We sell ladders and access equipment to tradespeople and householders through hardware stores. Customers with small cars and no shed ask for a telescopic leaning ladder that one person can carry, open and put away.

1. Open, it is at least 2.35 m long, with rungs at the usual 300 mm, equal within 3 mm.
2. Closed, it is at most 820 mm high, 520 mm wide and 80 mm deep. It weighs at most 8 kg.
3. It carries one person of 150 kg, tools included, on any rung, also with a foot right beside one stile. It leans at 65 to 75 degrees.
4. Every rung has at least 280 mm of clear tread.
5. It can be used part open, with any of its sections left closed. The user can see from the front whether each section is locked.
6. One person opens and closes it without tools. Unlocking takes at most 20 N from each hand.
7. Sections can't be pulled apart by hard lifting. A released section takes at least 1.5 s to come down, to spare the fingers.
8. It is used indoors and out, in rain and building dust. No water may stay inside, and it must not slip on hard floors.
9. It stays shut while carried in one hand.
10. It will be sold under EN 131. That includes a 2,250 N strength test at 65 degrees and 35 mm of toe room between top rung and wall. Report any shortfall.
11. We need 50,000 a year. It is a middle-priced product, so cost matters, but not above safety.
12. Our works saws, presses, machines, welds and assembles light metal goods. We buy from the trade's usual suppliers of metal sections, castings, plastic and rubber mouldings, wire goods, textiles, fasteners and surface finishing.

The designer's answer:

**What the climber does to the ladder**

1. **Load cases.** 150 kg is 1,472 N. With the foot's centre 72 mm from one stile's axis and the stiles 408 mm apart, that stile takes 336/408, or 82%: about 1,210 N. At 65 degrees, 622 N of the load bends the ladder (1,472 × cos 65°). These two cases size the joints and tubes.

**Getting 2.35 m into 820 mm**

2. **Seven sliding sections.** Each gains 269.5 mm. Six would give 2,320 mm, just short. Seven give 2,620 mm, with nine rungs: two fixed and seven sliding.

3. **Low rungs.** Closed rungs lie 30.5 mm apart: 27 mm of rung and a 3.5 mm gap. Rungs 40 mm high would bring the stack to 834 mm, over the limit. The 38 × 27 mm hollow section carries the climber, but not yet the 2,250 N test. At 1,500 N in the middle of a 408 mm span, the moment is 153 N·m. At the weakest section, a rivet hole under the second rung, that gives about 111 MPa, or 130 at 65 degrees with the sideways bending; 6063-T6 yields at about 170. At 2,250 N it would be about 195, so the rungs need a stronger alloy, such as 6082-T6.

4. **Stiles 408 mm apart.** The clear tread needs them at least 366 mm apart, or nearly 408 with rivet heads on the bottom rung's tread, and the closed width allows about 440. At 408 mm the shortest rung is 322 mm.

5. **Round tubes in 4 mm steps, 68 to 40 mm.** With 6 mm steps up from 40, the largest tube would be 82 mm and its collar 91 mm, too deep. A 4 mm step leaves 2 mm a side: a 1.2 mm wall and a 0.8 mm gap. The tubes are 6082-T6, about 3.8 kg in all. Tubes 8 mm smaller would make the ladder about 0.7 kg lighter, but would nearly yield with the climber beside one stile. Steel of half the wall would add about 1.7 kg and pass 8 kg.

**Joints that stay stiff and can't come apart**

6. **126 mm of overlap.** A nylon collar guides each tube at the top, and an acetal plug guides its lower end, 131 mm apart. The worst joint carries about 200 N·m a stile at 65 degrees with the load shared, so each guide takes about 1.5 kN. An overlap of 60 mm would double that.

7. **Stops inside the bore.** Two beads 0.55 mm deep are pressed into each tube but the smallest. They clear the next tube by 0.25 mm. A sprung shoe on the inner tube catches a bead 1 mm past the locking point. The beads lie left and right, away from the walls that bending stresses most.

**Locking from the rung**

8. **Steel pins, worked by the thumbs.** Spring buttons in the tubes would take the user's hands off the rung to release it. Instead, each end of seven rungs holds a 10 mm pin, moved by a slider on the front. A spring drives it 4.5 mm into the next tube, and the slider's position shows the lock. Shear is 1,210/78.5 = 15 MPa. On the 1.2 mm tube wall the pin bears with 1,210/(10 × 1.2) = 101 MPa. The top rung needs no pins.

9. **Any section may stay closed.** A locked pin would foul a smaller tube hanging behind it. So the lower end of each sliding tube has a flat 3.5 mm deep, which passes the pin's tip with 1 mm to spare. The pin of a closed section bears on a 4.2 mm nylon sleeve, whose saddle stands on the collar below.

**Coming down slowly, and staying dry**

10. **Friction brakes.** An air cushion needs sealed tubes, which would hold rain. The stop shoes therefore double as brakes, and every plug has a 3 mm drain. Springs press them with 150 N at the bottom section down to 20 N at the top. With shoe and plug both rubbing, the bottom pair would hold about 4 × 0.1 × 150 = 60 N, just over the 58 N that rests on it. But the plug's play of 0.35 mm a side eases the springs by 6%, which leaves about 56 N, so they must be stronger. The friction of 0.1 is an estimate for wet and oily brakes. Springs sized for dry ones, at about 0.2, would need half the force but let a wet section drop.

**Base, feet and carrying**

11. **Gussets.** Two nylon gussets carry the bottom rung and brace the base frame. The bottom connectors only tie the rung to the stiles.

12. **Rounded rubber feet.** The sole curves up fore and aft, so it meets the floor on its curve at 65 and at 75 degrees.

13. **Strap and handle.** A 38 mm strap with hook and loop tapes holds the stack shut. A hollow handle sits under the second rung.

**Making 50,000 a year**

- Tubes: drawn, sawn, drilled in a jig, anodised. Beads, flats and lugs are pressed during nesting. The smallest is extruded with a D-shaped bore, so that its flat can be milled without opening the wall.
- Rungs: one extrusion for all nine, sawn, slotted, drilled, anodised.
- Connectors, caps, gussets, sliders: injection moulded in PA6-GF30, with draft and mostly 2 to 4.5 mm walls.
- Plugs and shoes: injection moulded acetal. One shoe fits every size.
- Handle: injection moulded PP. Feet: compression moulded EPDM.
- Pins: cold headed C10C steel, grooved, cross-drilled, zinc plated.
- Springs: coiled stainless wire. Strap: cut and sewn.
- Bought: 14 DIN 6799 clips and 29 blind rivets, all of one 4.6 mm grip.

**Assembly, from the inside out**

1. Fit spring, pin and clip in each latch connector. Rivet two connectors into each latch rung and snap in the sliders. Rivet the bottom connectors and the top caps into their rungs.
2. Start each stile with its smallest tube: plug, spring, shoe. Slide the next tube down over it, because a fitted plug can't pass the beads. Press that tube's flat, fit its plug and brake, and go on to the base tube.
3. Put the base tubes through the bottom rung's connectors and rivet the gussets.
4. Press each latch rung onto its tubes, sliders held in, until the tabs snap.
5. Rivet the top rung's caps to the smallest tubes. Fit feet, strap and handle.
6. Extend the ladder and check all 14 locks and the brakes.

**Check against the brief**

1. Length and pitch: met; 2,620 mm, and 300 mm within about 0.4 mm when stood on.
2. Closed size and mass: met; 734 × 486 × 78 mm with the feet stretched on, 7.6 kg. That leaves the wall pads of item 10 about 0.4 kg, and 10 mm behind the top caps to fold into; whether they keep to this must be checked.
3. 150 kg: to be tested. The tubes hold by calculation, with a margin of 1.6 at 65 degrees. The 48 mm tube is worst: 622 × 1.716 × 0.904/2.62 = 368 N·m, or 91 MPa if the stiles share it. With 82% on one stile, and compression added, it is about 156 MPa against a yield of 250. At 75 degrees it is about 98. Tubes 8 mm smaller would see about 227 MPa at 65 degrees, too near their yield. With the foot beside one stile, the nylon collars' guides take up to about 2.5 kN, which is not yet proved.
4. Tread: met, but not assured on the bottom rung. It is 322 mm long, with 280.5 mm clear between the two rivet heads on its tread. Heads at their upper limit, 10.1 mm, leave 279.9 mm, so these rivets must move 1 mm outward.
5. Part-open use: provided, in any order; strength to be tested. Visible locks: the slider moves 4.5 mm; whether users read that easily is to be tested.
6. Unlocking: 13 N from the spring; to be tested with friction. Opening and closing need no tools, but whether one person manages the 180 N lift is open; if not, the brakes must grip less on the way up.
7. Stops: provided at 270.5 mm of travel; strength to be tested. The 1.5 s is not assured: the brakes are meant to hold a released section down to a friction of 0.1, where the bottom pair is still 2 N short, and the lowest friction, wet and oily, must still be measured. Below 0.1 a section comes down by itself, and the springs must be stronger. Dry, the lowest section takes three times its weight to lift, with a foot on the bottom rung to hold the base down, and a push of about its own weight to close. Dusty brakes may need a harder push.
8. Drainage: missed while the ladder leans. The drains in the plugs and feet lie midway between front and back, or nearly so, and water stays on the wall side; drains must be added there. Floor grip: to be tested.
9. Carrying: strap and handle provided; to be tested.
10. EN 131: **missed**. Toe room is 9.5 mm; 35 mm would make the closed ladder about 93 mm deep. Wall pads that fold out behind the top caps must give it instead. Their hinges, the stops that take the ladder's push on the wall, and their fit in the space and mass of item 2 have still to be worked out. The brake springs must then carry the pads too. The 2,250 N test gives about 145 MPa in the 48 mm tube if shared, but 156 × 2,250/1,472 = 238 MPa beside one stile. 6061-T6 would be at its yield there, about 240, and walls of 1.8 mm would leave no room for the beads and pass 8 kg. So the tubes are 6082-T6. That yields at about 250, only 5% above the test, so a loading test beside one stile must still prove it. The rungs need the stronger alloy of point 3, and the standard's other tests are still to be done. All this needs settling before sale.
11. Volume: the processes suit it. Price: not costed.
12. Works and suppliers: met; all processes are usual in the trade.

Other trade-offs: lifting the lowest section with all above it takes some 180 N when the brakes are dry, still open under item 6. Plug play lets a locked joint tilt by up to about 0.2 degrees. At the top joint the pin ends inside a 4.7 mm wall instead of passing through it. Closed and upright, the ladder tips easily and must be held or leant.

The model below has no wall pads. It can't be released without them.

design.py (build123d, millimetres) builds the pieces and their assembly, and ends with product, the parts list, where each made piece names the folder of its shop programs. Its other words: bodies: what moves as one, the first standing still; joins: how the copies of a body hold; joints: a tree, each at 0 in the pose drawn; after: joints that move first; holds_by: the pair that keeps a setting, or hand, or load; stops: copies that meet at the end of a range; springs: their two ends; order: each copy with the way it comes from, and how far; show: about six seconds of the product at work; set: formed after fitting; flexes: a piece that bends as the hinge; limbs: a latch, tab or flap that bends as part of its piece; carries: the load of its use; yearly: how many are made in a year; spec: the ratings, loads, sizes and flows of such a product.

FILE: design.py
"""Telescopic leaning ladder: nine rungs, 2.6 m open, 150 kg."""

from math import radians, tan

from build123d import *


# Ladder. Level 0 is the upper fixed rung, levels 1 to 7 are the sliding sections.
SPAN = 408
BOTTOM_Z = 189
RUNG_PITCH = 300
STACK_PITCH = 30.5
TRAVEL = RUNG_PITCH - STACK_PITCH
OVERTRAVEL = 1  # past the lock to the stop, so that every pin finds its hole
TOP = 7
DRAFT = 0.75
LEAN = tan(radians(DRAFT))

# Tubes
TUBE_D = [68, 64, 60, 56, 52, 48, 44, 40]
TUBE_WALL = 1.2
OVERLAP = 126  # of two locked tubes
GUIDE_PLAY = 0.2  # a side; the beads clear the next tube by more
BEAD_DEPTH, BEAD_LAND, BEAD_FLANK = 0.55, 2, 20
BEAD_OFFSET = 1.5  # each bead is an arc off the tube's centre, which runs out 50 degrees to either side
FLAT_DEPTH, FLAT_RAMP = 3.5, 14
SEAT_Z = 24  # a tube's top edge above its rung's underside

# Rungs
RUNG_W, RUNG_H, RUNG_R = 38, 27, 2
RUNG_WALL, RUNG_INNER_R = 1.4, 0.4
GROOVES, GROOVE_PITCH, GROOVE_W, GROOVE_DEPTH = 6, 5, 2, 0.5

# Blind rivets, 4.8 mm, in their standard hole
RIVET_D, RIVET_HOLE, RIVET_HEAD, RIVET_DOME = 4.8, 5, 9.5, 1.5
GRIP, BULB_D, BULB_L = 4.6, 6.8, 3
RIVET_SEAT = GRIP - TUBE_WALL - 0.3  # from a tube's face to the head
PLATE_T = GRIP - RUNG_WALL  # of what is riveted under a rung
TREAD_RIVET = 16  # from the rung's end
BACK_RIVET = 35  # from the rung's end

# Connectors
COLLAR_WALL, NECK, BLEND_R, EDGE_R = 4.5, 9, 6, 1
RIM_W, RIM_H = 3, 1.5
PAD_H = STACK_PITCH - RUNG_H
TENON_L, TENON_PLAY, TENON_END = 44, 0.15, 3  # the end that goes into the rung
RUNG_ROOF = RUNG_H - GROOVE_DEPTH - RUNG_WALL
TENON_Z, TENON_TOP = RUNG_WALL + 0.1, RUNG_ROOF - 0.1
BOTTOM_ROOM = 0.4  # under the bottom connector's tenon and neck, so that its one seat is the riveted face
BOTTOM_TENON_Z = RUNG_WALL + BOTTOM_ROOM
NECK_WALL, SLEEVE_WALL, POCKET_W = 3, 4.2, RUNG_W - 2 * GRIP + 0.4
TAB_W, TAB_ROOT, TAB_ARCH = 9, 5.5, 12.5
TAB_SLIT = 1  # wide enough for mould steel
TAB_T, PEG_D, PEG_HOLE, PEG_Z, BARB = 1.1, 4.8, 5.6, 14.4, 0.7
SEAT_PLAY, WINDOW_L, WINDOW_W = 0.1, 6, 1.1
CAP_D, CAP_H, CAP_EDGE_R, FLUTES, FLUTE_PITCH, FLUTE_DEPTH = 57, 31, 2, 21, 12, 1.1
CAP_WALL, CAP_RIB, CAP_RECESS = 3.2, 2, 11
CAP_NECK = 13  # longer than the other necks, as the cap is wider on its tube

# Latch; lengths along the rung count from its end
PIN_D, PIN_CHAMFER, PIN_Z = 10, 1, 12
PIN_HOLE, LOCK_HOLE = 10.4, 11.5  # the lock hole takes the pin anywhere in the overtravel
PIN_TIP = -NECK - (TUBE_D[0] - TUBE_D[1]) / 2
LOCK, RELEASE = 4.5, 3.5  # travel each way from the tube wall
PIN_L = TENON_L + LOCK - PIN_TIP  # under its head, which meets the tenon's end as the pin snaps in
HEAD_D, HEAD_AF, HEAD_H = 15, 10.5, 3
FORK_L, FORK_GAP, FORK_T, FORK_H = 12, 11, 3, 18  # two ribs beside the head's flats keep the cross hole facing the slot
FLAT_Z = PIN_Z - SEAT_Z - RUNG_PITCH - STACK_PITCH + PIN_D / 2 + 2  # where a closed tube's flat begins, above the pin that locks the next larger tube
STEM_AT, STEM_D, STEM_HOLE, STEM_BARB, STEM_SPLIT = 17, 8, 7, 0.45, 1.3
KEY_L, KEY_DEPTH = 12, 10  # the stem's oblong root, which can't turn in the slot
CLIP_AT, CLIP_GROOVE, CLIP_D, CLIP_T = 22, 8, 16, 1  # DIN 6799 size 8
SLOT_W, SLOT_SPARE = 8.4, 0.4
SLOT_L = LOCK + RELEASE + KEY_L + SLOT_SPARE
SLOT_AT = STEM_AT - STEM_D / 2 - LOCK + SLOT_L / 2 - SLOT_SPARE  # the end of the rung's slot stops the thumb
SPRING_D, SPRING_WIRE, SPRING_COILS, SPRING_FREE = 13, 1, 8, 35  # 8 N locked, 13 N released
SPRING_L = TENON_L - TENON_END - CLIP_AT - CLIP_T
SLIDER_AT, SLIDER_L, SLIDER_W, SLIDER_H, SLIDER_PLAY = 7, 32, 16, 8, 0.2
SLIDER_SIDE = [(0, 0), (0, 2), (2.5, 2.2), (3, 3.8), (5, 4), (5.5, 5.8), (7.5, 6), (8.5, SLIDER_H), (11, SLIDER_H), (SLIDER_L, 4.5), (SLIDER_L, 0)]
STEM_SHOULDER = (PIN_D - RUNG_W) / 2 - SLIDER_PLAY

# Plugs and brakes; heights count from the tube's lower end
FLANGE_H, SPIGOT_H, FOOT_SPIGOT_H, PLUG_WALL, DRAIN_D = 6, 22.5, 8, 2, 3
PLUG_PLAY = {1: 0.7, 2: 0.7, 3: 0.65, 4: 0.6, 5: 0.55, 6: 0.55, 7: 0.5}  # on each flange's diameter; large bores and mouldings scatter more
LUG_L, LUG_W, LUG_ANGLE, LUG_Z, FOOT_LUG_Z = 4.5, 8, 20, 10, 2
SHOE_D, SHOE_HOLE, SHOE_Z, SHOE_TOP = 15.6, 16, 16, 4.5  # its flat top is above its axis
SHOE_L, SHOE_NOSE, SHOE_FACE_R, SHOE_PLAY = 12, 2.5, 20.5, 0.1
STOP_Z = OVERTRAVEL - OVERLAP + SHOE_Z + SHOE_TOP  # the beads' square underside, from the top edge
BRAKE_D, BRAKE_L, BRAKE_COILS, BRAKE_DROP = 8.5, 17, 7, 1.5  # the springs lie under the shoe's axis
# Wire and free length for each section: at a friction of 0.1 its two shoes just carry it and all above it
BRAKE_SPRINGS = {1: (1.6, 23), 2: (1.5, 24), 3: (1.4, 25), 4: (1.3, 25.5), 5: (1.2, 26), 6: (1, 30), 7: (0.9, 27.5)}

# Gussets, measured from the stile's axis and the rung's underside
GUSSET_L, GUSSET_H, GUSSET_W = 129, 98, 33
GUSSET_ARCH = [(116, -PLATE_T), (100, -7.5), (75, -23), (52.5, -44), (41.5, -63), (38.5, -82)]
GUSSET_RIVETS_Z = (-91, -72)
GUSSET_RIVET_X = 96

# Feet
FOOT_D, FOOT_H, SOLE_FLAT, SOLE_RISE = 76, 55, 24, 8
TREADS, TREAD_PITCH, TREAD_W, TREAD_DEPTH = 8, 8, 2.5, 2
FOOT_FLOOR, FOOT_GRIP, NIB_H = 14, 1.6, 1.5

# Handle and strap
HANDLE_L, HANDLE_W, HANDLE_WALL, LIP_L, LIP_H = 138, 46, 3, 130, 12.5
HANDLE_WAVE = [(0, -12), (36, -9.5), (58, -13.5)]
HANDLE_RIVETS = (-48, 0, 48)
STRAP_W, STRAP_T = 38, 1
STRAP_END, SEAM_L = 14, 55  # past the rivet, and the sewn lap
HOOK_END, LOOP_END = 50, 150  # the closure behind the stack
STACK_H = TOP * STACK_PITCH + RUNG_H

UP = (Align.CENTER, Align.CENTER, Align.MIN)
DOWN = (Align.CENTER, Align.CENTER, Align.MAX)
FROM_X = (Align.MIN, Align.CENTER)
UP_FROM_X = (Align.MIN, Align.CENTER, Align.MIN)


def level_z(level):
    return BOTTOM_Z + RUNG_PITCH + level * STACK_PITCH


def neck_x(level):
    """From the stile's axis to the rung's end."""
    return TUBE_D[level] / 2 + (CAP_NECK if level == TOP else NECK)


def rung_length(level):
    return SPAN - 2 * neck_x(level)


def tube_length(level):
    return RUNG_PITCH + OVERLAP if level else level_z(0) + SEAT_Z - FOOT_FLOOR - FLANGE_H


def tube_end(level):
    return level_z(level) + SEAT_Z - tube_length(level)


def bore_r(level):
    return TUBE_D[level] / 2 - TUBE_WALL


def tube_holes(level):
    """Height from the top edge, side and diameter of each hole; +x faces the rungs."""
    front_and_back, inner, outer = [(0, -1, 0), (0, 1, 0)], (1, 0, 0), (-1, 0, 0)
    peg_z, pin_z, shoe_z = PEG_Z - SEAT_Z, PIN_Z - SEAT_Z, SHOE_Z - tube_length(level)
    holes = [(shoe_z, outer, SHOE_HOLE)]
    if level < TOP:
        holes += [(peg_z, side, PEG_HOLE) for side in front_and_back] + [(pin_z, inner, PIN_HOLE)]
    else:
        holes += [(peg_z, outer, RIVET_HOLE)]
    if level == 0:
        return holes + [(shoe_z, inner, SHOE_HOLE)] + [(z - RUNG_PITCH - SEAT_Z, inner, RIVET_HOLE) for z in GUSSET_RIVETS_Z]
    return holes + [(pin_z - RUNG_PITCH - (LOCK_HOLE - PIN_HOLE) / 2, inner, LOCK_HOLE)]


def flatted(radius, flat):
    """A circle with a flat toward +x."""
    with BuildSketch() as outline:
        Circle(radius)
        split(bisect_by=Plane.YZ.offset(flat), keep=Keep.BOTTOM)
    return outline.sketch


def tube_body(level, inset, formed):
    """A drawn tube's outside, or with its wall as the inset its bore."""
    r, length = TUBE_D[level] / 2 - inset, tube_length(level)
    with BuildPart() as body:
        Cylinder(r, length, align=DOWN)
        if formed:  # a stop bead on each side, square underneath in the bore; front and back stay plain for the bending
            crest, out = r - BEAD_DEPTH + BEAD_OFFSET, 2 * BEAD_DEPTH
            for s in (-1, 1):
                with BuildSketch(Plane((s * BEAD_OFFSET, 0, STOP_Z), x_dir=(1, 0, 0), z_dir=(0, -1, 0))):
                    Polygon((crest + out, 0), (crest + out, BEAD_LAND + out / tan(radians(BEAD_FLANK))), (crest, BEAD_LAND),
                            (crest, TUBE_WALL - inset), align=None)
                revolve(axis=Axis((s * BEAD_OFFSET, 0, 0), (0, 0, 1)), mode=Mode.SUBTRACT)
        if formed and level:  # the flat passes a locked pin below, so the sections open and close in any order
            with BuildSketch(Plane.XZ):
                Polygon((r - FLAT_DEPTH, -length), (r + FLAT_DEPTH, -length), (r + FLAT_DEPTH, FLAT_Z + 2 * FLAT_RAMP), (r - FLAT_DEPTH, FLAT_Z), align=None)
            extrude(amount=r, both=True, mode=Mode.SUBTRACT)
    return body.part


def top_tube_section():
    """The top tube has no beads. It is extruded with a D-shaped bore, and its flat is milled"""
    r = TUBE_D[TOP] / 2
    with BuildSketch() as section:
        Circle(r)
        add(flatted(bore_r(TOP), r - FLAT_DEPTH - TUBE_WALL), mode=Mode.SUBTRACT)
        fillet(section.vertices().filter_by(lambda v: abs(v.Y) > 1), 1)
    return section.sketch


def lug_plane(level):
    """At the root of the lug that holds a plug, from the tube's lower end: x up, z inward."""
    r = TUBE_D[level] / 2
    return Plane((r - FLAT_DEPTH, 0, LUG_Z), (0, 0, 1), (-1, 0, 0)) if level else Plane((0, r, FOOT_LUG_Z), (0, 0, 1), (0, -1, 0))


def lug_window(level):
    with BuildPart() as window, Locations(lug_plane(level)):
        Box(LUG_L, LUG_W + 0.5, TUBE_WALL + 2 * PLUG_WALL, align=UP_FROM_X)
    return window.part


def make_tube(level, formed=True):
    """A stile tube, hanging from its top edge. Beads, pressed flat and lug are formed as the stile is nested."""
    with BuildPart() as tube:
        if level < TOP:
            add(tube_body(level, 0, formed))
            add(tube_body(level, TUBE_WALL, formed), mode=Mode.SUBTRACT)
        else:
            extrude(top_tube_section(), -tube_length(level))
            with Locations((TUBE_D[level] / 2, 0, FLAT_Z)):
                Box(2 * FLAT_DEPTH, TUBE_D[level], RUNG_PITCH, align=DOWN, mode=Mode.SUBTRACT)
        for z, side, d in tube_holes(level):
            with Locations(Plane((0, 0, z), z_dir=side)):
                Cylinder(d / 2, TUBE_D[level], align=UP, mode=Mode.SUBTRACT)
        if formed:  # a lanced lug is bent into the plug's window, and back for repair
            with Locations((0, 0, -tube_length(level))):
                add(lug_window(level), mode=Mode.SUBTRACT)
                with Locations(lug_plane(level)):
                    Box(LUG_L, LUG_W, TUBE_WALL, rotation=(0, -LUG_ANGLE, 0), align=UP_FROM_X)
    return tube.part


def shoe_plane(level):
    """On a plug, where its shoe meets the bore of the next larger tube: x up, z into the plug."""
    return Plane((-bore_r(level - 1), 0, SHOE_Z), x_dir=(0, 0, 1), z_dir=(1, 0, 0))


def shoe_bore(level):
    floor = shoe_plane(level).offset(SHOE_NOSE + BRAKE_L)
    return extrude(floor * flatted(SHOE_D / 2 - SHOE_PLAY, SHOE_TOP - SHOE_PLAY), -SHOE_NOSE - BRAKE_L, taper=-DRAFT)


def make_guide_plug(level):
    """Guides a sliding tube's lower end and houses its brake. Its flange, held by the lug, is a second stop behind the shoe"""
    flat, spigot = TUBE_D[level] / 2 - FLAT_DEPTH, bore_r(level) - 0.05  # a snug taper in the tube's sized end
    roof, spigot_flat = SPIGOT_H - PLUG_WALL, flat - TUBE_WALL - GUIDE_PLAY
    with BuildPart() as plug:
        extrude(flatted(bore_r(level - 1) - PLUG_PLAY[level] / 2, flat), -FLANGE_H, taper=DRAFT)
        chamfer(plug.edges().group_by(Axis.Z)[0], 1)
        extrude(flatted(spigot, spigot_flat), SPIGOT_H, taper=DRAFT)
        with BuildPart(mode=Mode.SUBTRACT):  # hollow from below, but for the shoe's housing
            extrude(Pos(Z=-FLANGE_H) * flatted(spigot - PLUG_WALL + 0.3, spigot_flat - PLUG_WALL + 0.3), FLANGE_H + roof, taper=DRAFT)
            with BuildPart(mode=Mode.SUBTRACT) as housing:
                with BuildSketch(Plane.XY.offset(roof)), Locations((-bore_r(level - 1), 0)):
                    Rectangle(SHOE_NOSE + BRAKE_L + PLUG_WALL, SHOE_D + 2 * PLUG_WALL, align=FROM_X)
                extrude(amount=SHOE_Z - SHOE_D / 2 - PLUG_WALL - roof, taper=DRAFT)
                fillet(housing.edges().group_by(Axis.Z)[0].filter_by(Axis.X), SHOE_D / 2 + 1)
        add([shoe_bore(level), lug_window(level)], mode=Mode.SUBTRACT)
        with Locations((spigot_flat - PLUG_WALL - DRAIN_D / 2 - 0.8, 0, SPIGOT_H)):
            Hole(DRAIN_D / 2)
    return plug.part


def make_shoe():
    """Along z from its face. It pins the plug in its tube, rubs in the next larger one, and its flat top meets that tube's bead"""
    with BuildPart() as shoe:
        section = Pos(Z=SHOE_NOSE) * flatted(SHOE_D / 2, SHOE_TOP)
        extrude(section, -SHOE_NOSE - 1)
        extrude(section, SHOE_L - SHOE_NOSE, taper=DRAFT)
        with Locations((0, 0, SHOE_FACE_R)):
            Cylinder(SHOE_FACE_R, 2 * SHOE_D, rotation=(0, 90, 0), mode=Mode.INTERSECT)
        with Locations((-BRAKE_DROP, 0, SHOE_NOSE)):
            Cone(BRAKE_D / 2 + 0.2, BRAKE_D / 2 + 0.35, SHOE_L - SHOE_NOSE, align=UP, mode=Mode.SUBTRACT)
    return shoe.part


def make_foot_plug():
    """Keeps the base tube's edge off the rubber"""
    r, spigot, floor = TUBE_D[0] / 2, bore_r(0) - GUIDE_PLAY, PLUG_WALL - FLANGE_H
    with BuildPart() as plug:
        with BuildSketch(Plane.XZ) as section:
            Polygon((0, -FLANGE_H), (r - 2, -FLANGE_H), (r + floor * LEAN, floor), (r, 0), (spigot, 0), (spigot - 0.1, FOOT_SPIGOT_H),
                    (spigot - PLUG_WALL, FOOT_SPIGOT_H), (spigot - PLUG_WALL - 0.2, floor), (0, floor), align=None)
            fillet(section.vertices().filter_by(lambda v: 1 < v.X < spigot and -FLANGE_H < v.Y < 0), 1)
        revolve(axis=Axis.Z)
        add(lug_window(0), mode=Mode.SUBTRACT)
        with PolarLocations(r / 2, 2):
            Hole(DRAIN_D / 2)
    return plug.part


def rung_section():
    with BuildSketch() as section:
        RectangleRounded(RUNG_W, RUNG_H, RUNG_R, align=(Align.CENTER, Align.MIN))
        with Locations((0, RUNG_WALL)):
            RectangleRounded(RUNG_W - 2 * RUNG_WALL, RUNG_H - 2 * RUNG_WALL - GROOVE_DEPTH, RUNG_INNER_R,
                             align=(Align.CENTER, Align.MIN), mode=Mode.SUBTRACT)
        with Locations((0, RUNG_H - GROOVE_DEPTH)), GridLocations(GROOVE_PITCH, 0, GROOVES, 1):
            Trapezoid(GROOVE_W, GROOVE_DEPTH, 45, rotation=180, align=(Align.CENTER, Align.MAX), mode=Mode.SUBTRACT)
    return section.sketch


def rung_holes(level, bottom=False):
    """Place and outward direction of each rivet hole."""
    end = rung_length(level) / 2
    if bottom or level == TOP:
        holes = [((s * (end - TREAD_RIVET), 0, RUNG_H), (0, 0, 1)) for s in (-1, 1)]
    else:
        holes = [((s * (end - BACK_RIVET), RUNG_W / 2, PIN_Z), (0, 1, 0)) for s in (-1, 1)]
    under = (GUSSET_RIVET_X - SPAN / 2, SPAN / 2 - GUSSET_RIVET_X) if bottom else HANDLE_RIVETS if level == 0 else ()
    return holes + [((x, 0, 0), (0, 0, -1)) for x in under]


def make_rung(level, bottom=False):
    """A rung, about the middle of its underside; latch rungs have two slots in front."""
    end = rung_length(level) / 2
    with BuildPart() as rung:
        with BuildSketch(Plane.YZ):
            add(rung_section())
        extrude(amount=end, both=True)
        for at, side in rung_holes(level, bottom):
            with Locations(Plane(at, z_dir=side)):
                Hole(RIVET_HOLE / 2, GRIP)
        if not bottom and level < TOP:
            with BuildSketch(Plane.XZ):
                with Locations((0, PIN_Z)), GridLocations(2 * (end - SLOT_AT), 0, 2, 1):
                    SlotOverall(SLOT_L, SLOT_W)
            extrude(amount=RUNG_W, mode=Mode.SUBTRACT)
    return rung.part


def collar(level, outer_r, height, edge_r, sleeve_wall=NECK_WALL, pads=True, tenon_z=TENON_Z, tenon_top=TENON_TOP):
    """What all connectors share: a round body, its neck, and the tenon, open below, that goes into the rung."""
    neck, sleeve = neck_x(level), TUBE_D[level] / 2 + sleeve_wall
    with BuildPart() as body:
        with BuildSketch() as plan:
            Circle(outer_r)
            Rectangle(neck, RUNG_W, align=FROM_X)
            fillet(plan.vertices().filter_by(lambda v: 0 < v.X < neck - 1 and abs(v.Y) > 1), BLEND_R)
        extrude(amount=height, taper=DRAFT)
        for rim, radius in ((-1, edge_r), (0, EDGE_R)):
            fillet(body.edges().group_by(Axis.Z)[rim].filter_by(lambda e: e.center().X < neck - 0.5), radius)
        with BuildSketch(Plane.XY.offset(tenon_z)):
            with Locations((neck - 1, 0)):
                Rectangle(TENON_L + 1, RUNG_W - 2 * (RUNG_WALL + TENON_PLAY), align=FROM_X)
        extrude(amount=tenon_top - tenon_z, taper=DRAFT)
        with BuildSketch():
            Rectangle(neck + TENON_L - TENON_END, POCKET_W, align=FROM_X)
            Circle(sleeve, mode=Mode.SUBTRACT)
        extrude(amount=RUNG_H - GRIP, taper=DRAFT, mode=Mode.SUBTRACT)
        with BuildSketch():
            Rectangle(neck - NECK_WALL, RUNG_W - 2 * NECK_WALL, align=FROM_X)
            Circle(sleeve, mode=Mode.SUBTRACT)
        extrude(amount=height - NECK_WALL, taper=DRAFT, mode=Mode.SUBTRACT)
        if pads:  # they land on the connector below, and keep the rungs apart
            with BuildSketch():
                Rectangle(neck - 0.3, RUNG_W - 2 * EDGE_R - 0.2, align=FROM_X)
                Rectangle(neck - NECK_WALL + 0.1, RUNG_W - 2 * NECK_WALL + 0.2, align=FROM_X, mode=Mode.SUBTRACT)
                Rectangle(neck, POCKET_W + 0.2, align=FROM_X, mode=Mode.SUBTRACT)
                Circle(outer_r - EDGE_R, mode=Mode.SUBTRACT)
            extrude(amount=-PAD_H, taper=DRAFT)
    return body.part


def peg(length):
    """A tab's snap peg along +z, with its lead-in toward -y"""
    with BuildPart() as stud:
        Cylinder(PEG_D / 2, length, align=UP)
        split(bisect_by=Plane((0, PEG_D / 4, length), z_dir=(0, -BARB, 0.7 * PEG_D)), keep=Keep.BOTTOM)
    return stud.part


def peg_windows(level):
    """A mould slot over each peg. It lies behind the guide, and the tube's edge closes it"""
    with BuildPart() as windows:
        with BuildSketch(Plane.XY.offset(PEG_Z)), GridLocations(0, TUBE_D[level] - 2 * BARB + WINDOW_W, 1, 2):
            SlotOverall(WINDOW_L, WINDOW_W)
        extrude(amount=RUNG_H, taper=-DRAFT)
        Box(2 * WINDOW_L, TUBE_D[level] - 2 * BARB, 2 * RUNG_H, align=UP, mode=Mode.SUBTRACT)
    return windows.part


def side_openings(level):
    """The slit round a connector's tab, its slot for the slider and its rivet hole, alike front and back."""
    with BuildSketch(Plane.XZ) as openings:
        with Locations((0, TAB_ARCH - TAB_W)):
            SlotCenterToCenter(2 * TAB_W, TAB_W + 2 * TAB_SLIT, rotation=90)
            SlotCenterToCenter(2 * TAB_W, TAB_W, rotation=90, mode=Mode.SUBTRACT)
        split(bisect_by=Plane.XZ.offset(-TAB_ROOT), keep=Keep.BOTTOM)
        with Locations((neck_x(level) + SLOT_AT + SLOT_SPARE / 2, PIN_Z)):
            SlotOverall(SLOT_L + SLOT_SPARE, SLOT_W)
        with Locations((neck_x(level) + BACK_RIVET, PIN_Z)):
            Circle(RIVET_HOLE / 2)
    return openings.sketch

def make_connector(level):
    """A latch connector: sits on its own tube, guides the next, and houses the lock pin."""
    r, neck, guide = TUBE_D[level] / 2, neck_x(level), TUBE_D[level + 1] / 2 + GUIDE_PLAY
    outer, tab, mouth = r + COLLAR_WALL, r + COLLAR_WALL - TAB_T, r + SEAT_PLAY + SEAT_Z * LEAN
    with BuildPart() as connector:
        add(collar(level, outer, RUNG_H, EDGE_R, SLEEVE_WALL))
        with BuildSketch():  # a saddle under the pin stands on the rim below, and carries it while this section is closed
            Rectangle(neck, POCKET_W - 1, align=FROM_X)
            Circle(r + SLEEVE_WALL - 0.1, mode=Mode.INTERSECT)
            Circle(mouth + 0.1, mode=Mode.SUBTRACT)
        extrude(amount=RIM_H - PAD_H, taper=DRAFT)
        with BuildSketch(Plane.XY.offset(TENON_Z)):
            with Locations((neck + TENON_L - 1, 0)), GridLocations(0, FORK_GAP + FORK_T, 1, 2):
                Rectangle(FORK_L + 1, FORK_T, align=FROM_X)
        extrude(amount=FORK_H, taper=DRAFT)
        with Locations((0, 0, RUNG_H)):
            Cone(guide + RIM_W, guide + 1, RIM_H, align=UP)
        with BuildSketch(Plane.XY.offset(RUNG_H)):  # the rim's land for the saddle above
            Rectangle(neck, POCKET_W - 1, align=FROM_X)
            Circle(guide + RIM_W + 0.1, mode=Mode.INTERSECT)
        extrude(amount=RIM_H, taper=DRAFT)
        with BuildSketch(Plane.XZ):  # the tube's seat, and above it the unbroken guide of the next tube
            Polygon((0, 0), (mouth, 0), (r + SEAT_PLAY, SEAT_Z), (guide, SEAT_Z), (guide + 0.04, RUNG_H + RIM_H), (0, RUNG_H + RIM_H), align=None)
        revolve(axis=Axis.Z, mode=Mode.SUBTRACT)
        with BuildSketch():  # snap tabs, thinned from inside under their pegs
            Rectangle(TAB_W + 2 * TAB_SLIT + 1, 2 * outer)
            Circle(tab, mode=Mode.INTERSECT)
        extrude(amount=PEG_Z - PEG_D / 2 - 0.1, taper=DRAFT, mode=Mode.SUBTRACT)
        add(peg_windows(level), mode=Mode.SUBTRACT)
        with PolarLocations(0, 2), Locations(Pos(0, tab + 0.4, PEG_Z) * Rot(X=90)):
            add(peg(tab + 0.4 - r + BARB))
        with Locations(Plane((0, 0, PIN_Z), z_dir=(1, 0, 0))):
            Cylinder(PIN_HOLE / 2, neck + TENON_L, align=UP, mode=Mode.SUBTRACT)
        extrude(side_openings(level), outer + 1, both=True, mode=Mode.SUBTRACT)
    return connector.part


def make_bottom_connector():
    """Rings the base tube; its tenon is riveted up against the tread."""
    r = TUBE_D[0] / 2
    with BuildPart() as connector:
        add(collar(0, r + COLLAR_WALL, RUNG_H, EDGE_R, pads=False, tenon_z=BOTTOM_TENON_Z, tenon_top=RUNG_ROOF))
        Box(neck_x(0), GUSSET_W + 2 * BOTTOM_ROOM, BOTTOM_ROOM, align=UP_FROM_X, mode=Mode.SUBTRACT)  # clears the gusset
        with BuildSketch(Plane.XY.offset(RUNG_H / 2)) as waist:
            Circle(r + GUIDE_PLAY)
        extrude(waist.sketch, RUNG_H / 2, both=True, taper=-DRAFT, mode=Mode.SUBTRACT)
        with Locations((neck_x(0) + TREAD_RIVET, 0, RUNG_H)):
            Hole(RIVET_HOLE / 2)
    return connector.part


def make_top_cap():
    """A fluted cap, riveted to the smallest tube from the outer side."""
    r, outer, ceiling = TUBE_D[TOP] / 2, CAP_D / 2, CAP_H - CAP_WALL
    with BuildPart() as cap:
        add(collar(TOP, outer, CAP_H, CAP_EDGE_R))
        with BuildSketch():
            with PolarLocations(outer + 0.2, FLUTES, 180 - FLUTE_PITCH * (FLUTES - 1) / 2, FLUTE_PITCH * FLUTES):
                RegularPolygon(FLUTE_DEPTH, 4)
        extrude(amount=CAP_H, taper=-DRAFT, mode=Mode.SUBTRACT)
        # Ribs that hold the tube, the ring that it seats on, and the rivet's recess
        with BuildPart(mode=Mode.SUBTRACT):
            Cone(outer - CAP_WALL, outer - CAP_WALL - ceiling * LEAN, ceiling, align=UP)
            with BuildSketch():
                with PolarLocations(outer, 2, 120, 240):
                    Rectangle(outer, CAP_RIB)
                with Locations((-outer, 0)):
                    Rectangle(outer, CAP_RECESS + 2 * CAP_RIB)
                with Locations((r / 2, 0)):
                    Rectangle(outer, CAP_D, align=FROM_X)
            extrude(amount=CAP_H, taper=-DRAFT, mode=Mode.SUBTRACT)
            Cone(r + SEAT_Z * LEAN + 0.02, r + (SEAT_Z - ceiling) * LEAN + 0.02, ceiling, align=UP)
        with BuildSketch(Plane.XY.offset(ceiling)):
            Circle(r + 1)
            Circle(r - CAP_RIB, mode=Mode.SUBTRACT)
        extrude(amount=SEAT_Z - ceiling, taper=DRAFT)
        with BuildSketch(Plane.XY.offset(CAP_H)):
            with Locations((0.3 - r - RIVET_SEAT - CAP_RECESS, 0)):
                Rectangle(CAP_RECESS, CAP_RECESS, align=FROM_X)
        extrude(amount=-ceiling, taper=DRAFT, mode=Mode.SUBTRACT)
        with Locations(Plane((0, 0, PEG_Z), z_dir=(-1, 0, 0))):
            Cylinder(RIVET_HOLE / 2, outer, align=UP, mode=Mode.SUBTRACT)
        with Locations((neck_x(TOP) + TREAD_RIVET, 0, RUNG_H)):
            Hole(RIVET_HOLE / 2)
    return cap.part


def make_lock_pin():
    """Along z from its tip"""
    with BuildPart() as pin:
        Cylinder(PIN_D / 2, PIN_L, align=UP)
        chamfer(pin.edges().sort_by(Axis.Z)[0], PIN_CHAMFER)
        with BuildSketch(Plane.XY.offset(PIN_L)):
            Circle(HEAD_D / 2)
            Rectangle(2 * HEAD_D, HEAD_AF, mode=Mode.INTERSECT)
        extrude(amount=HEAD_H)
        with BuildSketch(Plane.XY.offset(CLIP_AT - PIN_TIP)):
            Circle(PIN_D)
            Circle(CLIP_GROOVE / 2, mode=Mode.SUBTRACT)
        extrude(amount=CLIP_T + 0.05, mode=Mode.SUBTRACT)
        with Locations(Plane.XZ * Pos(0, STEM_AT - PIN_TIP)):
            Hole(STEM_HOLE / 2)
    return pin.part


def make_spring(diameter=SPRING_D, wire=SPRING_WIRE, length=SPRING_L):
    with BuildPart() as spring:
        Cylinder(diameter / 2, length, align=UP)
        Hole(diameter / 2 - wire)
    return spring.part


def make_brake_spring(level):
    return make_spring(BRAKE_D, BRAKE_SPRINGS[level][0], BRAKE_L)


def make_clip():
    with BuildPart() as clip:
        with BuildSketch():
            Circle(CLIP_D / 2)
            Circle(CLIP_GROOVE / 2, mode=Mode.SUBTRACT)
            Rectangle(CLIP_D, 0.85 * CLIP_GROOVE, align=(Align.MAX, Align.CENTER), mode=Mode.SUBTRACT)
        extrude(amount=CLIP_T)
    return clip.part


def make_slider():
    """Its back on z = 0 and its stem down the z axis; the thumb pushes on the ridged step."""
    start = SLIDER_AT - STEM_AT
    (crest, _), (_, tail) = SLIDER_SIDE[-3:-1]
    slope = Plane((start + crest, 0, SLIDER_H + 0.1), x_dir=(0, 1, 0), z_dir=(SLIDER_L - crest, 0, tail - SLIDER_H))
    with BuildPart() as slider:
        with BuildSketch():
            with Locations((start, 0)):
                RectangleRounded(SLIDER_L, SLIDER_W, 2.5, align=FROM_X)
        extrude(amount=SLIDER_H, taper=3)
        with BuildSketch(Plane.XZ) as profile:
            Polygon(*[(start + x, z) for x, z in SLIDER_SIDE[::-1]], align=None)
        extrude(amount=SLIDER_W, both=True, mode=Mode.INTERSECT)
        with BuildSketch(slope):
            RectangleRounded(SLIDER_W + 0.2, 3 * SLIDER_H, 4, align=(Align.CENTER, Align.MAX))
        extrude(amount=SLIDER_L, both=True, mode=Mode.INTERSECT)
        with BuildPart(mode=Mode.SUBTRACT):  # cored behind
            with BuildSketch():
                with Locations((start + 4, 0)):
                    RectangleRounded(SLIDER_L - 6.5, SLIDER_W - 4.5, 1.5, align=FROM_X)
            extrude(amount=SLIDER_H, taper=3)
            extrude(profile.sketch.moved(Pos(Z=-2.5)), SLIDER_W, both=True, mode=Mode.INTERSECT)
        # The split stem rides in the slot on its key and snaps through the pin
        with BuildSketch() as key:
            with Locations(((KEY_L - STEM_D) / 2, 0)):
                SlotOverall(KEY_L, STEM_D)
        extrude(key.sketch, SLIDER_H - 2.4, taper=-DRAFT)
        extrude(key.sketch, -KEY_DEPTH)
        with Locations((0, 0, STEM_SHOULDER)):
            Cylinder(STEM_D / 2, -STEM_SHOULDER - KEY_DEPTH, align=UP)
            Cylinder(STEM_HOLE / 2 - 0.1, PIN_D + 2, align=DOWN)
        with BuildSketch(Plane.YZ):
            with Locations((0, STEM_SHOULDER - PIN_D + 1.2)):
                Trapezoid(STEM_HOLE + 2 * STEM_BARB, 3.2, 72, rotation=180, align=(Align.CENTER, Align.MIN))
        extrude(amount=0.9, both=True)
        with Locations(((KEY_L - STEM_D) / 2, 0, 3.3)):
            Box(KEY_L + 0.4, STEM_SPLIT, RUNG_W, align=DOWN, mode=Mode.SUBTRACT)
    return slider.part


def make_gusset():
    """An arched channel between the base tube and the bottom rung."""
    r = TUBE_D[0] / 2
    floor = r + RIVET_SEAT - 0.35
    with BuildPart() as gusset:
        with BuildSketch(Plane.XZ):
            with BuildLine():
                Spline(GUSSET_ARCH, tangents=[(-1, -0.15), (-0.05, -1)])
                FilletPolyline(GUSSET_ARCH[-1], (floor + 0.6, -GUSSET_H), (0, -GUSSET_H), radius=2)
                Polyline((0, -GUSSET_H), (0, 0), (GUSSET_L, 0), (GUSSET_L - 0.1, -PLATE_T), GUSSET_ARCH[0])
            make_face()
        extrude(amount=GUSSET_W / 2, both=True)
        draft(gusset.faces().filter_by(Axis.Y), Plane.XY, -DRAFT)
        Cylinder(r, GUSSET_H, align=DOWN, mode=Mode.SUBTRACT)
        with BuildSketch(Plane.XY.offset(-GUSSET_H)):  # the channel
            Rectangle(2 * GUSSET_L, GUSSET_W - 5, align=FROM_X)
            Circle(floor, mode=Mode.SUBTRACT)
        extrude(amount=GUSSET_H - PLATE_T, taper=DRAFT, mode=Mode.SUBTRACT)
        with Locations(*[Plane((0, 0, z), z_dir=(1, 0, 0)) for z in GUSSET_RIVETS_Z], (GUSSET_RIVET_X, 0, 0)):
            Hole(RIVET_HOLE / 2, GUSSET_L)
    return gusset.part


def make_foot():
    """A rubber cup with a grooved sole, rounded to meet the floor at any lean."""
    r, bore = FOOT_D / 2, (TUBE_D[0] - FOOT_GRIP) / 2
    with BuildSketch(Plane.YZ) as side:
        with BuildLine():
            flat = Line((0, 0), (SOLE_FLAT / 2, 0))
            round_off = TangentArc(flat @ 1, (r + 0.5, SOLE_RISE), tangent=(1, 0))
            Polyline(round_off @ 1, (r + 0.5, 2 * FOOT_H), (0, 2 * FOOT_H), (0, 0))
        make_face()
        mirror(about=Plane.YZ)
    with BuildPart() as foot:
        Cylinder(r, FOOT_H, align=UP)
        fillet(foot.edges().sort_by(Axis.Z)[-1], 1.5)
        with GridLocations(0, TREAD_PITCH, 1, TREADS):
            Box(FOOT_D, TREAD_W, FOOT_FLOOR, align=UP, mode=Mode.SUBTRACT)
        with BuildPart():
            Cylinder(r, FOOT_FLOOR, align=UP)
            extrude(side.sketch.moved(Pos(Z=TREAD_DEPTH)), r, both=True, mode=Mode.INTERSECT)
        extrude(side.sketch, r, both=True, mode=Mode.INTERSECT)
        with Locations((0, 0, FOOT_FLOOR)):
            Cylinder(bore, FOOT_H, align=UP, mode=Mode.SUBTRACT)
            Cone(bore - 12, bore - 6, 6, align=DOWN, mode=Mode.SUBTRACT)  # cored floor
        with PolarLocations(0, 2), Locations(Plane((bore - NIB_H, 0, tube_end(0) + SHOE_Z), z_dir=(1, 0, 0))):
            Cone(SHOE_D / 2 - 1, SHOE_D / 2, 2 * NIB_H, align=UP)  # nibs in the tube's two lowest holes
        with Locations((0, TREAD_PITCH / 2, FOOT_FLOOR)):  # it drains into a groove
            Hole(DRAIN_D / 2)
    return foot.part


def grip(inset, width):
    """The handle's wavy body, or with an inset the room inside it."""
    wave = [(x, z + inset) for x, z in HANDLE_WAVE]
    end = HANDLE_L / 2 - inset
    with BuildPart() as body:
        with BuildSketch(Plane.XZ):
            with BuildLine():
                Spline([(-x, z) for x, z in wave[:0:-1]] + wave, tangents=[(1, 0), (1, 0)])
                for s in (-1, 1):
                    FilletPolyline((s * wave[-1][0], wave[-1][1]), (s * (end - 0.4), wave[-1][1]), (s * end, 0), radius=9 - inset)
                Line((-end, 0), (end, 0))
            make_face()
        extrude(amount=width / 2, both=True)
        draft(body.faces().filter_by(Axis.Y), Plane.XY, -2)
        fillet(body.edges().filter_by(lambda e: e.center().Z < -0.1 and abs(e.center().Y) > 1), 7 - inset)
    return body.part


def make_handle():
    """A hollow grip under the second rung, with a lip up each face."""
    inside = RUNG_W + 0.4
    with BuildPart() as handle:
        add(grip(0, HANDLE_W))
        with BuildPart(mode=Mode.SUBTRACT):
            add(grip(HANDLE_WALL, inside))
            for x in HANDLE_RIVETS:  # rivet wells; the middle one also holds the strap
                with Locations((x, 0, 0 if x else -2 * STRAP_T)):
                    Cone(8.5, 8, 15, align=DOWN, mode=Mode.SUBTRACT)
        with BuildSketch():
            with GridLocations(0, (HANDLE_W + inside) / 2, 1, 2):
                Rectangle(LIP_L, (HANDLE_W - inside) / 2)
        extrude(amount=LIP_H, taper=1)
        with BuildSketch(Plane.XY.offset(-2 * STRAP_T)):
            Rectangle(STRAP_W + 2, RUNG_W + 4 * STRAP_T + 0.1)
        extrude(amount=LIP_H + 2 * STRAP_T, taper=-DRAFT, mode=Mode.SUBTRACT)
        with Locations(*[(x, 0, -PLATE_T) for x in HANDLE_RIVETS]):
            Cone(6, 5.5, 15, align=DOWN, mode=Mode.SUBTRACT)
            Hole(RIVET_HOLE / 2)
    return handle.part


def strap_path(part):
    """Centre line (y, z) of the webbing, of the hook tape sewn to its end, or of the loop tape behind the stack."""
    y, t = (RUNG_W + STRAP_T) / 2, STRAP_T
    return {"webbing": [(STRAP_END, -t / 2), (-y - t, -t / 2), (-y - t, STACK_H - RUNG_R / 2)],
            "hook": [(-y, STACK_H - SEAM_L), (-y, STACK_H + t / 2), (y + t, STACK_H + t / 2), (y + t, HOOK_END)],
            "loop": [(-STRAP_END, -1.5 * t), (y, -1.5 * t), (y, LOOP_END)]}[part]


def make_strap(part):
    with BuildPart() as strap:
        with BuildSketch(Plane.YZ):
            with BuildLine():
                FilletPolyline(strap_path(part), radius=RUNG_R + STRAP_T / 2)
            trace(line_width=STRAP_T)
        extrude(amount=STRAP_W / 2, both=True)
        Hole(RIVET_HOLE / 2, 3 * STRAP_T)
    return strap.part


def make_rivet():
    """A dome-head blind rivet as set: its head on z = 0, its bulb under the grip."""
    with BuildPart() as rivet:
        with BuildSketch(Plane.XZ):
            with BuildLine():
                Polyline((0, RIVET_DOME), (0, -GRIP - BULB_L), (RIVET_D / 2, -GRIP - BULB_L), (BULB_D / 2, -GRIP - 1), (BULB_D / 2, -GRIP),
                         (RIVET_D / 2, -GRIP), (RIVET_D / 2, 0), (RIVET_HEAD / 2, 0), (RIVET_HEAD / 2, 0.3))
                TangentArc((0, RIVET_DOME), (RIVET_HEAD / 2, 0.3), tangent=(1, 0))
            make_face()
        revolve(axis=Axis.Z)
    return rivet.part


def stiles(z):
    """The left and the right stile at a height, each with +x toward the middle."""
    return [Pos(-SPAN / 2, 0, z), Pos(SPAN / 2, 0, z) * Rot(Z=180)]


def pair(piece, z):
    return [place * piece for place in stiles(z)]


def tubes(level):
    return pair(make_tube(level), level_z(level) + SEAT_Z)


def plugs(level):
    return pair(make_guide_plug(level) if level else make_foot_plug(), tube_end(level))


def on_shoes(level):
    return [place * shoe_plane(level).location for place in stiles(tube_end(level))]


def brake_springs(level):
    return [place * Pos(-BRAKE_DROP, 0, SHOE_NOSE) * make_brake_spring(level) for place in on_shoes(level)]


def on_pins(along):
    """A place on each pin's axis, so far from the rung's end, with z toward the middle."""
    return [Pos(s * (rung_length(k) / 2 - along), 0, level_z(k) + PIN_Z) * Rot(Y=-s * 90) for k in range(TOP) for s in (-1, 1)]


def rivet_places():
    """Name of what it holds, place under the head and outward direction of each rivet."""
    rivets = []
    for k, bottom in [(0, True)] + [(k, False) for k in range(TOP + 1)]:
        for (x, y, z), side in rung_holes(k, bottom):
            under = side[2] < 0
            what = ("gusset" if bottom else "handle") if under else "bottom" if bottom else k
            rivets.append((what, (x, y, z + (BOTTOM_Z if bottom else level_z(k)) - under * PLATE_T), side))
    for s in (-1, 1):
        rivets += [("stile", (s * (SPAN / 2 - TUBE_D[0] / 2 - RIVET_SEAT), 0, BOTTOM_Z + z), (-s, 0, 0)) for z in GUSSET_RIVETS_Z]
        rivets += [("cap", (s * (SPAN / 2 + TUBE_D[TOP] / 2 + RIVET_SEAT), 0, level_z(TOP) + PEG_Z), (s, 0, 0))]
    return rivets


if __name__ == "__main__":
    pin, spring, clip, slider, shoe, rivet = make_lock_pin(), make_spring(), make_clip(), make_slider(), make_shoe(), make_rivet()
    assembly = Compound(children=[
        *tubes(0),  # Base tube
        *tubes(1),  # Tube 64
        *tubes(2),  # Tube 60
        *tubes(3),  # Tube 56
        *tubes(4),  # Tube 52
        *tubes(5),  # Tube 48
        *tubes(6),  # Tube 44
        *tubes(7),  # Tube 40
        *plugs(0),  # Foot plug
        *plugs(1),  # Guide plug 64
        *plugs(2),  # Guide plug 60
        *plugs(3),  # Guide plug 56
        *plugs(4),  # Guide plug 52
        *plugs(5),  # Guide plug 48
        *plugs(6),  # Guide plug 44
        *plugs(7),  # Guide plug 40
        *[place * shoe for k in range(1, TOP + 1) for place in on_shoes(k)],  # Brake shoe
        *brake_springs(1),  # Brake spring 64
        *brake_springs(2),  # Brake spring 60
        *brake_springs(3),  # Brake spring 56
        *brake_springs(4),  # Brake spring 52
        *brake_springs(5),  # Brake spring 48
        *brake_springs(6),  # Brake spring 44
        *brake_springs(7),  # Brake spring 40
        Pos(Z=BOTTOM_Z) * make_rung(0, bottom=True),  # Bottom rung-1
        Pos(Z=level_z(0)) * make_rung(0),  # Rung 2-1
        Pos(Z=level_z(1)) * make_rung(1),  # Rung 3-1
        Pos(Z=level_z(2)) * make_rung(2),  # Rung 4-1
        Pos(Z=level_z(3)) * make_rung(3),  # Rung 5-1
        Pos(Z=level_z(4)) * make_rung(4),  # Rung 6-1
        Pos(Z=level_z(5)) * make_rung(5),  # Rung 7-1
        Pos(Z=level_z(6)) * make_rung(6),  # Rung 8-1
        Pos(Z=level_z(7)) * make_rung(7),  # Top rung-1
        *pair(make_bottom_connector(), BOTTOM_Z),  # Bottom connector
        *pair(make_connector(0), level_z(0)),  # Connector 68
        *pair(make_connector(1), level_z(1)),  # Connector 64
        *pair(make_connector(2), level_z(2)),  # Connector 60
        *pair(make_connector(3), level_z(3)),  # Connector 56
        *pair(make_connector(4), level_z(4)),  # Connector 52
        *pair(make_connector(5), level_z(5)),  # Connector 48
        *pair(make_connector(6), level_z(6)),  # Connector 44
        *pair(make_top_cap(), level_z(TOP)),  # Top cap
        *[place * pin for place in on_pins(PIN_TIP)],  # Lock pin
        *[place * spring for place in on_pins(CLIP_AT + CLIP_T)],  # Spring
        *[place * Rot(Z=n % 2 * 180) * clip for n, place in enumerate(on_pins(CLIP_AT))],  # Clip
        *[place * Pos(Y=-RUNG_W / 2 - SLIDER_PLAY) * Rot(90, 0, 90) * slider for place in on_pins(STEM_AT)],  # Slider
        *pair(make_gusset(), BOTTOM_Z),  # Gusset
        *pair(make_foot(), 0),  # Foot
        Pos(Z=level_z(0)) * make_handle(),  # Handle-1
        Pos(Z=level_z(0)) * make_strap("webbing"),  # Strap-1
        Pos(Z=level_z(0)) * make_strap("hook"),  # Hook tape-1
        Pos(Z=level_z(0)) * make_strap("loop"),  # Loop tape-1
        *[Plane(at, z_dir=side).location * rivet for _, at, side in rivet_places()],  # Rivet
    ])

TUBES = ["Base tube"] + [f"Tube {d}" for d in TUBE_D[1:]]
PLUGS = ["Foot plug"] + [f"Guide plug {d}" for d in TUBE_D[1:]]
SECTIONS = range(1, TOP + 1)
BRAKES = {k: f"Brake spring {TUBE_D[k]}" for k in SECTIONS}
RUNGS = [f"Rung {k + 2}" for k in range(TOP)] + ["Top rung"]
CONNECTORS = [f"Connector {d}" for d in TUBE_D[:TOP]]
SIDES = {1: ("left", -1), 2: ("right", 1)}
BODIES = ["base"] + [f"section {k}" for k in SECTIONS]
UNSTRAPPED = {"hook": 180, "strap": 150, "loop": 150}
FOLD_Z = LIP_H + 6  # where the undone strap ends fall over the handle's lips
LATCHES = [(k, n, 2 * k + n, f"{side} latch {k + 1}", s) for k in range(TOP) for n, (side, s) in SIDES.items()]


def made(names, material, finish, **more):
    return {name: {"folder": name.lower().replace(" ", "_"), "material": material, "finish": finish, **more} for name in names}


def both(name):
    return [f"{name}-{n}" for n in SIDES]


def ends(level):
    return both(CONNECTORS[level] if level < TOP else "Top cap")


def shoes(level):
    return [f"Brake shoe-{2 * level - 2 + n}" for n in SIDES]


def rivets(what):
    return [f"Rivet-{n}" for n, place in enumerate(rivet_places(), 1) if place[0] == what]

def behind_rivet(what, x):
    """The copy on which a rivet's bulb bears."""
    pairs = {"bottom": both("Bottom connector"), "stile": both(TUBES[0]), "cap": both(TUBES[TOP]), **{k: ends(k) for k in range(TOP + 1)}}
    return pairs[what][x > 0] if what in pairs else {"gusset": "Bottom rung-1", "handle": f"{RUNGS[0]}-1"}[what]

def put(copies, way, travel, **more):
    return {"put": copies, "from": way, "travel": travel, **more}


def riveting(what):
    return [put([f"Rivet-{n}"], side, 10) for n, (holds, _, side) in enumerate(rivet_places(), 1) if holds == what]


def stack_above(level):
    """From a closed rung's underside to the top of the stack."""
    return STACK_H - level * STACK_PITCH


def order():
    up, down, steps = [0, 0, 1], [0, 0, -1], []
    for k, n, i, latch, s in LATCHES:
        steps.append({"group": latch, "steps": [
            {"put": [f"{CONNECTORS[k]}-{n}"]}, put([f"Spring-{i}"], down, 25),
            put([f"Lock pin-{i}"], [-s, 0, 0], PIN_L + FORK_L), put([f"Clip-{i}"], down, 25)]})
    for k in range(TOP + 1):
        fittings = [f"@{side} latch {k + 1}" for side, _ in SIDES.values()] if k < TOP else ends(k)
        sliders = [put([f"Slider-{2 * k + n}" for n in SIDES], [0, -1, 0], 30)] if k < TOP else []
        steps.append({"group": RUNGS[k], "steps": [
            {"put": [f"{RUNGS[k]}-1"]}, put(fittings[:1], [-1, 0, 0], 60), put(fittings[1:], [1, 0, 0], 60), *riveting(k), *sliders]})
    steps.append({"group": "Bottom rung", "steps": [
        {"put": ["Bottom rung-1"]}, put(["Bottom connector-1"], [-1, 0, 0], 60), put(["Bottom connector-2"], [1, 0, 0], 60), *riveting("bottom")]})
    # A tube's beads are pressed over a mandrel and gauged while it is loose. It goes down over the smaller ones, and with these drawn up
    # its flat is pressed and its plug fitted. For repair a shoe comes out through the next tube's hole
    for n, (side, s) in SIDES.items():
        nest = [{"put": [f"{TUBES[TOP]}-{n}"]}]
        for k in reversed(SECTIONS):
            nest += [put([f"{PLUGS[k]}-{n}"], down, SPIGOT_H + 5), put([f"{BRAKES[k]}-{n}"], [s, 0, 0], 25), put([shoes(k)[n - 1]], [s, 0, 0], 20),
                     put([f"{TUBES[k - 1]}-{n}"], up, tube_length(k - 1) + stack_above(k - 1))]
        steps.append({"group": f"{side} stile", "steps": nest + [put([f"{PLUGS[0]}-{n}"], down, 20)]})
    steps.append({"group": "frame 0", "steps": [
        {"put": ["@Bottom rung"]}, *[put([f"@{side} stile"], up, 220) for side, _ in SIDES.values()],
        put(both("Gusset"), down, 190), *riveting("gusset"), *riveting("stile")]})
    # The brakes keep the nested tubes in place. Each rung in turn is pressed onto its two, which are clamped, while its sliders are held back
    for k in range(TOP):
        held_back = {f"{piece}-{2 * k + n}": [-s * RELEASE, 0, 0] for piece in ("Lock pin", "Clip", "Slider") for n, (_, s) in SIDES.items()}
        steps.append({"group": f"frame {k + 1}", "steps": [{"put": [f"@{RUNGS[k]}"]}, put([f"@frame {k}"], down, stack_above(k) + 5, aside=held_back)]})
    return steps + [
        {"put": [f"@frame {TOP}"]}, put([f"@{RUNGS[TOP]}"], up, RUNG_H), *riveting("cap"), put(both("Foot"), down, FOOT_H),
        {"group": "sewn strap", "steps": [{"put": ["Hook tape-1"]}, put(["Strap-1"], [0, -1, 0], RUNG_W), put(["Loop tape-1"], down, LOOP_END)]},
        {"put": ["@sewn strap"], "in_place": "wound"}, put(["Handle-1"], down, 30), *riveting("handle")]


product = {
    "name": "Telescopic ladder",
    "yearly": 50000,
    "pieces": {
        **made(TUBES, "aluminium 6082-T6", "black anodised", set=True),
        **made(["Bottom rung", *RUNGS], "aluminium 6063-T6", "black anodised"),
        **made([*CONNECTORS, "Bottom connector", "Top cap", "Gusset", "Slider"], "PA6-GF30", "black plastic"),
        **made([*PLUGS, "Brake shoe"], "acetal (POM)", "white plastic"),
        **made(["Lock pin"], "cold-heading steel C10C", "zinc steel"),
        **made(["Spring", *BRAKES.values()], "stainless steel 304", "stainless steel"),
        **made(["Foot"], "rubber EPDM", "black rubber"),
        **made(["Handle"], "PP", "black plastic"),
        **made(["Strap", "Hook tape", "Loop tape"], "fabric", "black fabric"),  # polyester webbing and nylon tapes
        "Clip": {"bought": "DIN6799 8"},
        "Rivet": {"bought": "blind rivet 4.8 x 10, dome head", "material": "mild steel S235", "finish": "zinc steel", "grams": 2, "set": True},
    },
    "bodies": {
        "base": both("Base tube"),
        "strap end": ["Hook tape-1"],
        **{BODIES[k]: [*both(TUBES[k]), *both(PLUGS[k]), *shoes(k), *both(BRAKES[k]), f"{RUNGS[k]}-1", *ends(k), *rivets(k),
                       *(rivets("cap") if k == TOP else [f"Spring-{2 * k + n}" for n in SIDES])] for k in SECTIONS},
        **{latch: [f"Lock pin-{i}", f"Clip-{i}", f"Slider-{i}"] for _, _, i, latch, _ in LATCHES},
    },
    "joins": [
        *[[f"{CONNECTORS[k]}-{n}", f"{TUBES[k]}-{n}", "snap"] for k, n, *_ in LATCHES],
        *[[f"Slider-{i}", f"Lock pin-{i}", "snap"] for _, _, i, *_ in LATCHES],
        *[[f"{tube}-{n}", f"{plug}-{n}", "stake"] for tube, plug in zip(TUBES, PLUGS) for n in SIDES],
        *[[f"Foot-{n}", f"Base tube-{n}", "press"] for n in SIDES],
        # A blind rivet's bulb is drawn up by its mandrel and clamps all the layers under its head
        *[[f"Rivet-{n}", behind_rivet(what, at[0]), "stake"] for n, (what, at, _) in enumerate(rivet_places(), 1)],
        # The two tapes also grip each other, hook on loop, behind the stack; that is no fixed join
        *[[tape, "Strap-1", "sew"] for tape in ("Hook tape-1", "Loop tape-1")],
    ],
    "joints": [
        {"name": "strap", "type": "hinge", "on": "base", "moves": "strap end", "at": [0, -RUNG_W / 2 - 2 * STRAP_T, level_z(0) + FOLD_Z], "axis": [1, 0, 0],
         "range": [0, UNSTRAPPED["strap"]], "after": {"hook": UNSTRAPPED["hook"]}, "flexes": "Strap-1"},
        # The pins hold a section at the full rung pitch; in between, its brake shoes carry its weight
        *[{"name": f"lift {k}", "type": "slide", "on": BODIES[k - 1], "moves": BODIES[k], "at": [0, 0, level_z(k)], "axis": [0, 0, 1],
           "range": [0, TRAVEL + OVERTRAVEL], "after": UNSTRAPPED, "holds_by": [f"Lock pin-{2 * k - 1}", f"{TUBES[k]}-1"]} for k in SECTIONS],
        *[{"name": latch, "type": "slide", "on": BODIES[k], "moves": latch, "at": [s * rung_length(k) / 2, 0, level_z(k) + PIN_Z], "axis": [s, 0, 0],
           "range": [-RELEASE, LOCK], "after": {**UNSTRAPPED, f"lift {k + 1}": TRAVEL}} for k, _, _, latch, s in LATCHES],
    ],
    "stops": [
        *[{"joint": f"lift {k}", "at": 0, "between": [ends(k)[0], ends(k - 1)[0]]} for k in SECTIONS],
        *[{"joint": f"lift {k}", "at": TRAVEL + OVERTRAVEL, "between": [shoes(k)[0], f"{TUBES[k - 1]}-1"]} for k in SECTIONS],
        *[{"joint": latch, "at": -RELEASE, "between": [f"Slider-{i}", f"{RUNGS[k]}-1"]} for k, _, i, latch, _ in LATCHES],
        *[{"joint": latch, "at": LOCK, "between": [f"Lock pin-{i}", f"{CONNECTORS[k]}-{n}"]} for k, n, i, latch, _ in LATCHES],
    ],
    "springs": [{"copy": f"Spring-{i}",
                 "from": [BODIES[k], [s * (rung_length(k) / 2 - TENON_L + TENON_END), 0, level_z(k) + PIN_Z]],
                 "to": [latch, [s * (rung_length(k) / 2 - CLIP_AT - CLIP_T), 0, level_z(k) + PIN_Z]]} for k, _, i, latch, s in LATCHES],
    "limbs": [
        {"name": "hook", "of": "Hook tape-1", "box": [[-STRAP_W, RUNG_W / 2 - RUNG_R, 0], [STRAP_W, RUNG_W, STACK_H + 3 * STRAP_T]],
         "at": [0, RUNG_W / 2 - RUNG_R, level_z(0) + STACK_H + STRAP_T], "axis": [1, 0, 0], "range": [0, UNSTRAPPED["hook"]]},
        {"name": "loop", "of": "Loop tape-1", "box": [[-STRAP_W, 0, FOLD_Z], [STRAP_W, RUNG_W, STACK_H]],
         "at": [0, RUNG_W / 2 + STRAP_T, level_z(0) + FOLD_Z], "axis": [-1, 0, 0], "range": [0, UNSTRAPPED["loop"]], "after": {"hook": UNSTRAPPED["hook"]}},
    ],
    "order": order(),
    "show": [
        {"move": {"hook": UNSTRAPPED["hook"]}, "seconds": 0.5},
        {"move": UNSTRAPPED, "seconds": 0.6},
        *[step for k in SECTIONS for step in (
            {"move": {f"lift {k}": TRAVEL}, "seconds": 0.55},
            {"move": {f"left latch {k}": LOCK, f"right latch {k}": LOCK}, "seconds": 0.15})],
    ],
    "carries": [{"on": ["Rung 5-1"], "newtons": 1500}],
    # The climber also stands on the bottom rung, and beside one stile puts 82 % of the load along the stiles on one pin
    "spec": {"size": [486, 78, 735], "grams": 7600, "loads": [
        {"on": "Bottom rung-1", "newtons": 1500, "way": [0, 0, -1], "at": [0, 0, BOTTOM_Z + RUNG_H]},
        {"on": "Lock pin-7", "newtons": 1165, "way": [0, 0, -1], "at": [TUBE_D[3] / 2 - SPAN / 2, 0, level_z(3) + PIN_Z + PIN_D / 2]}]},
}
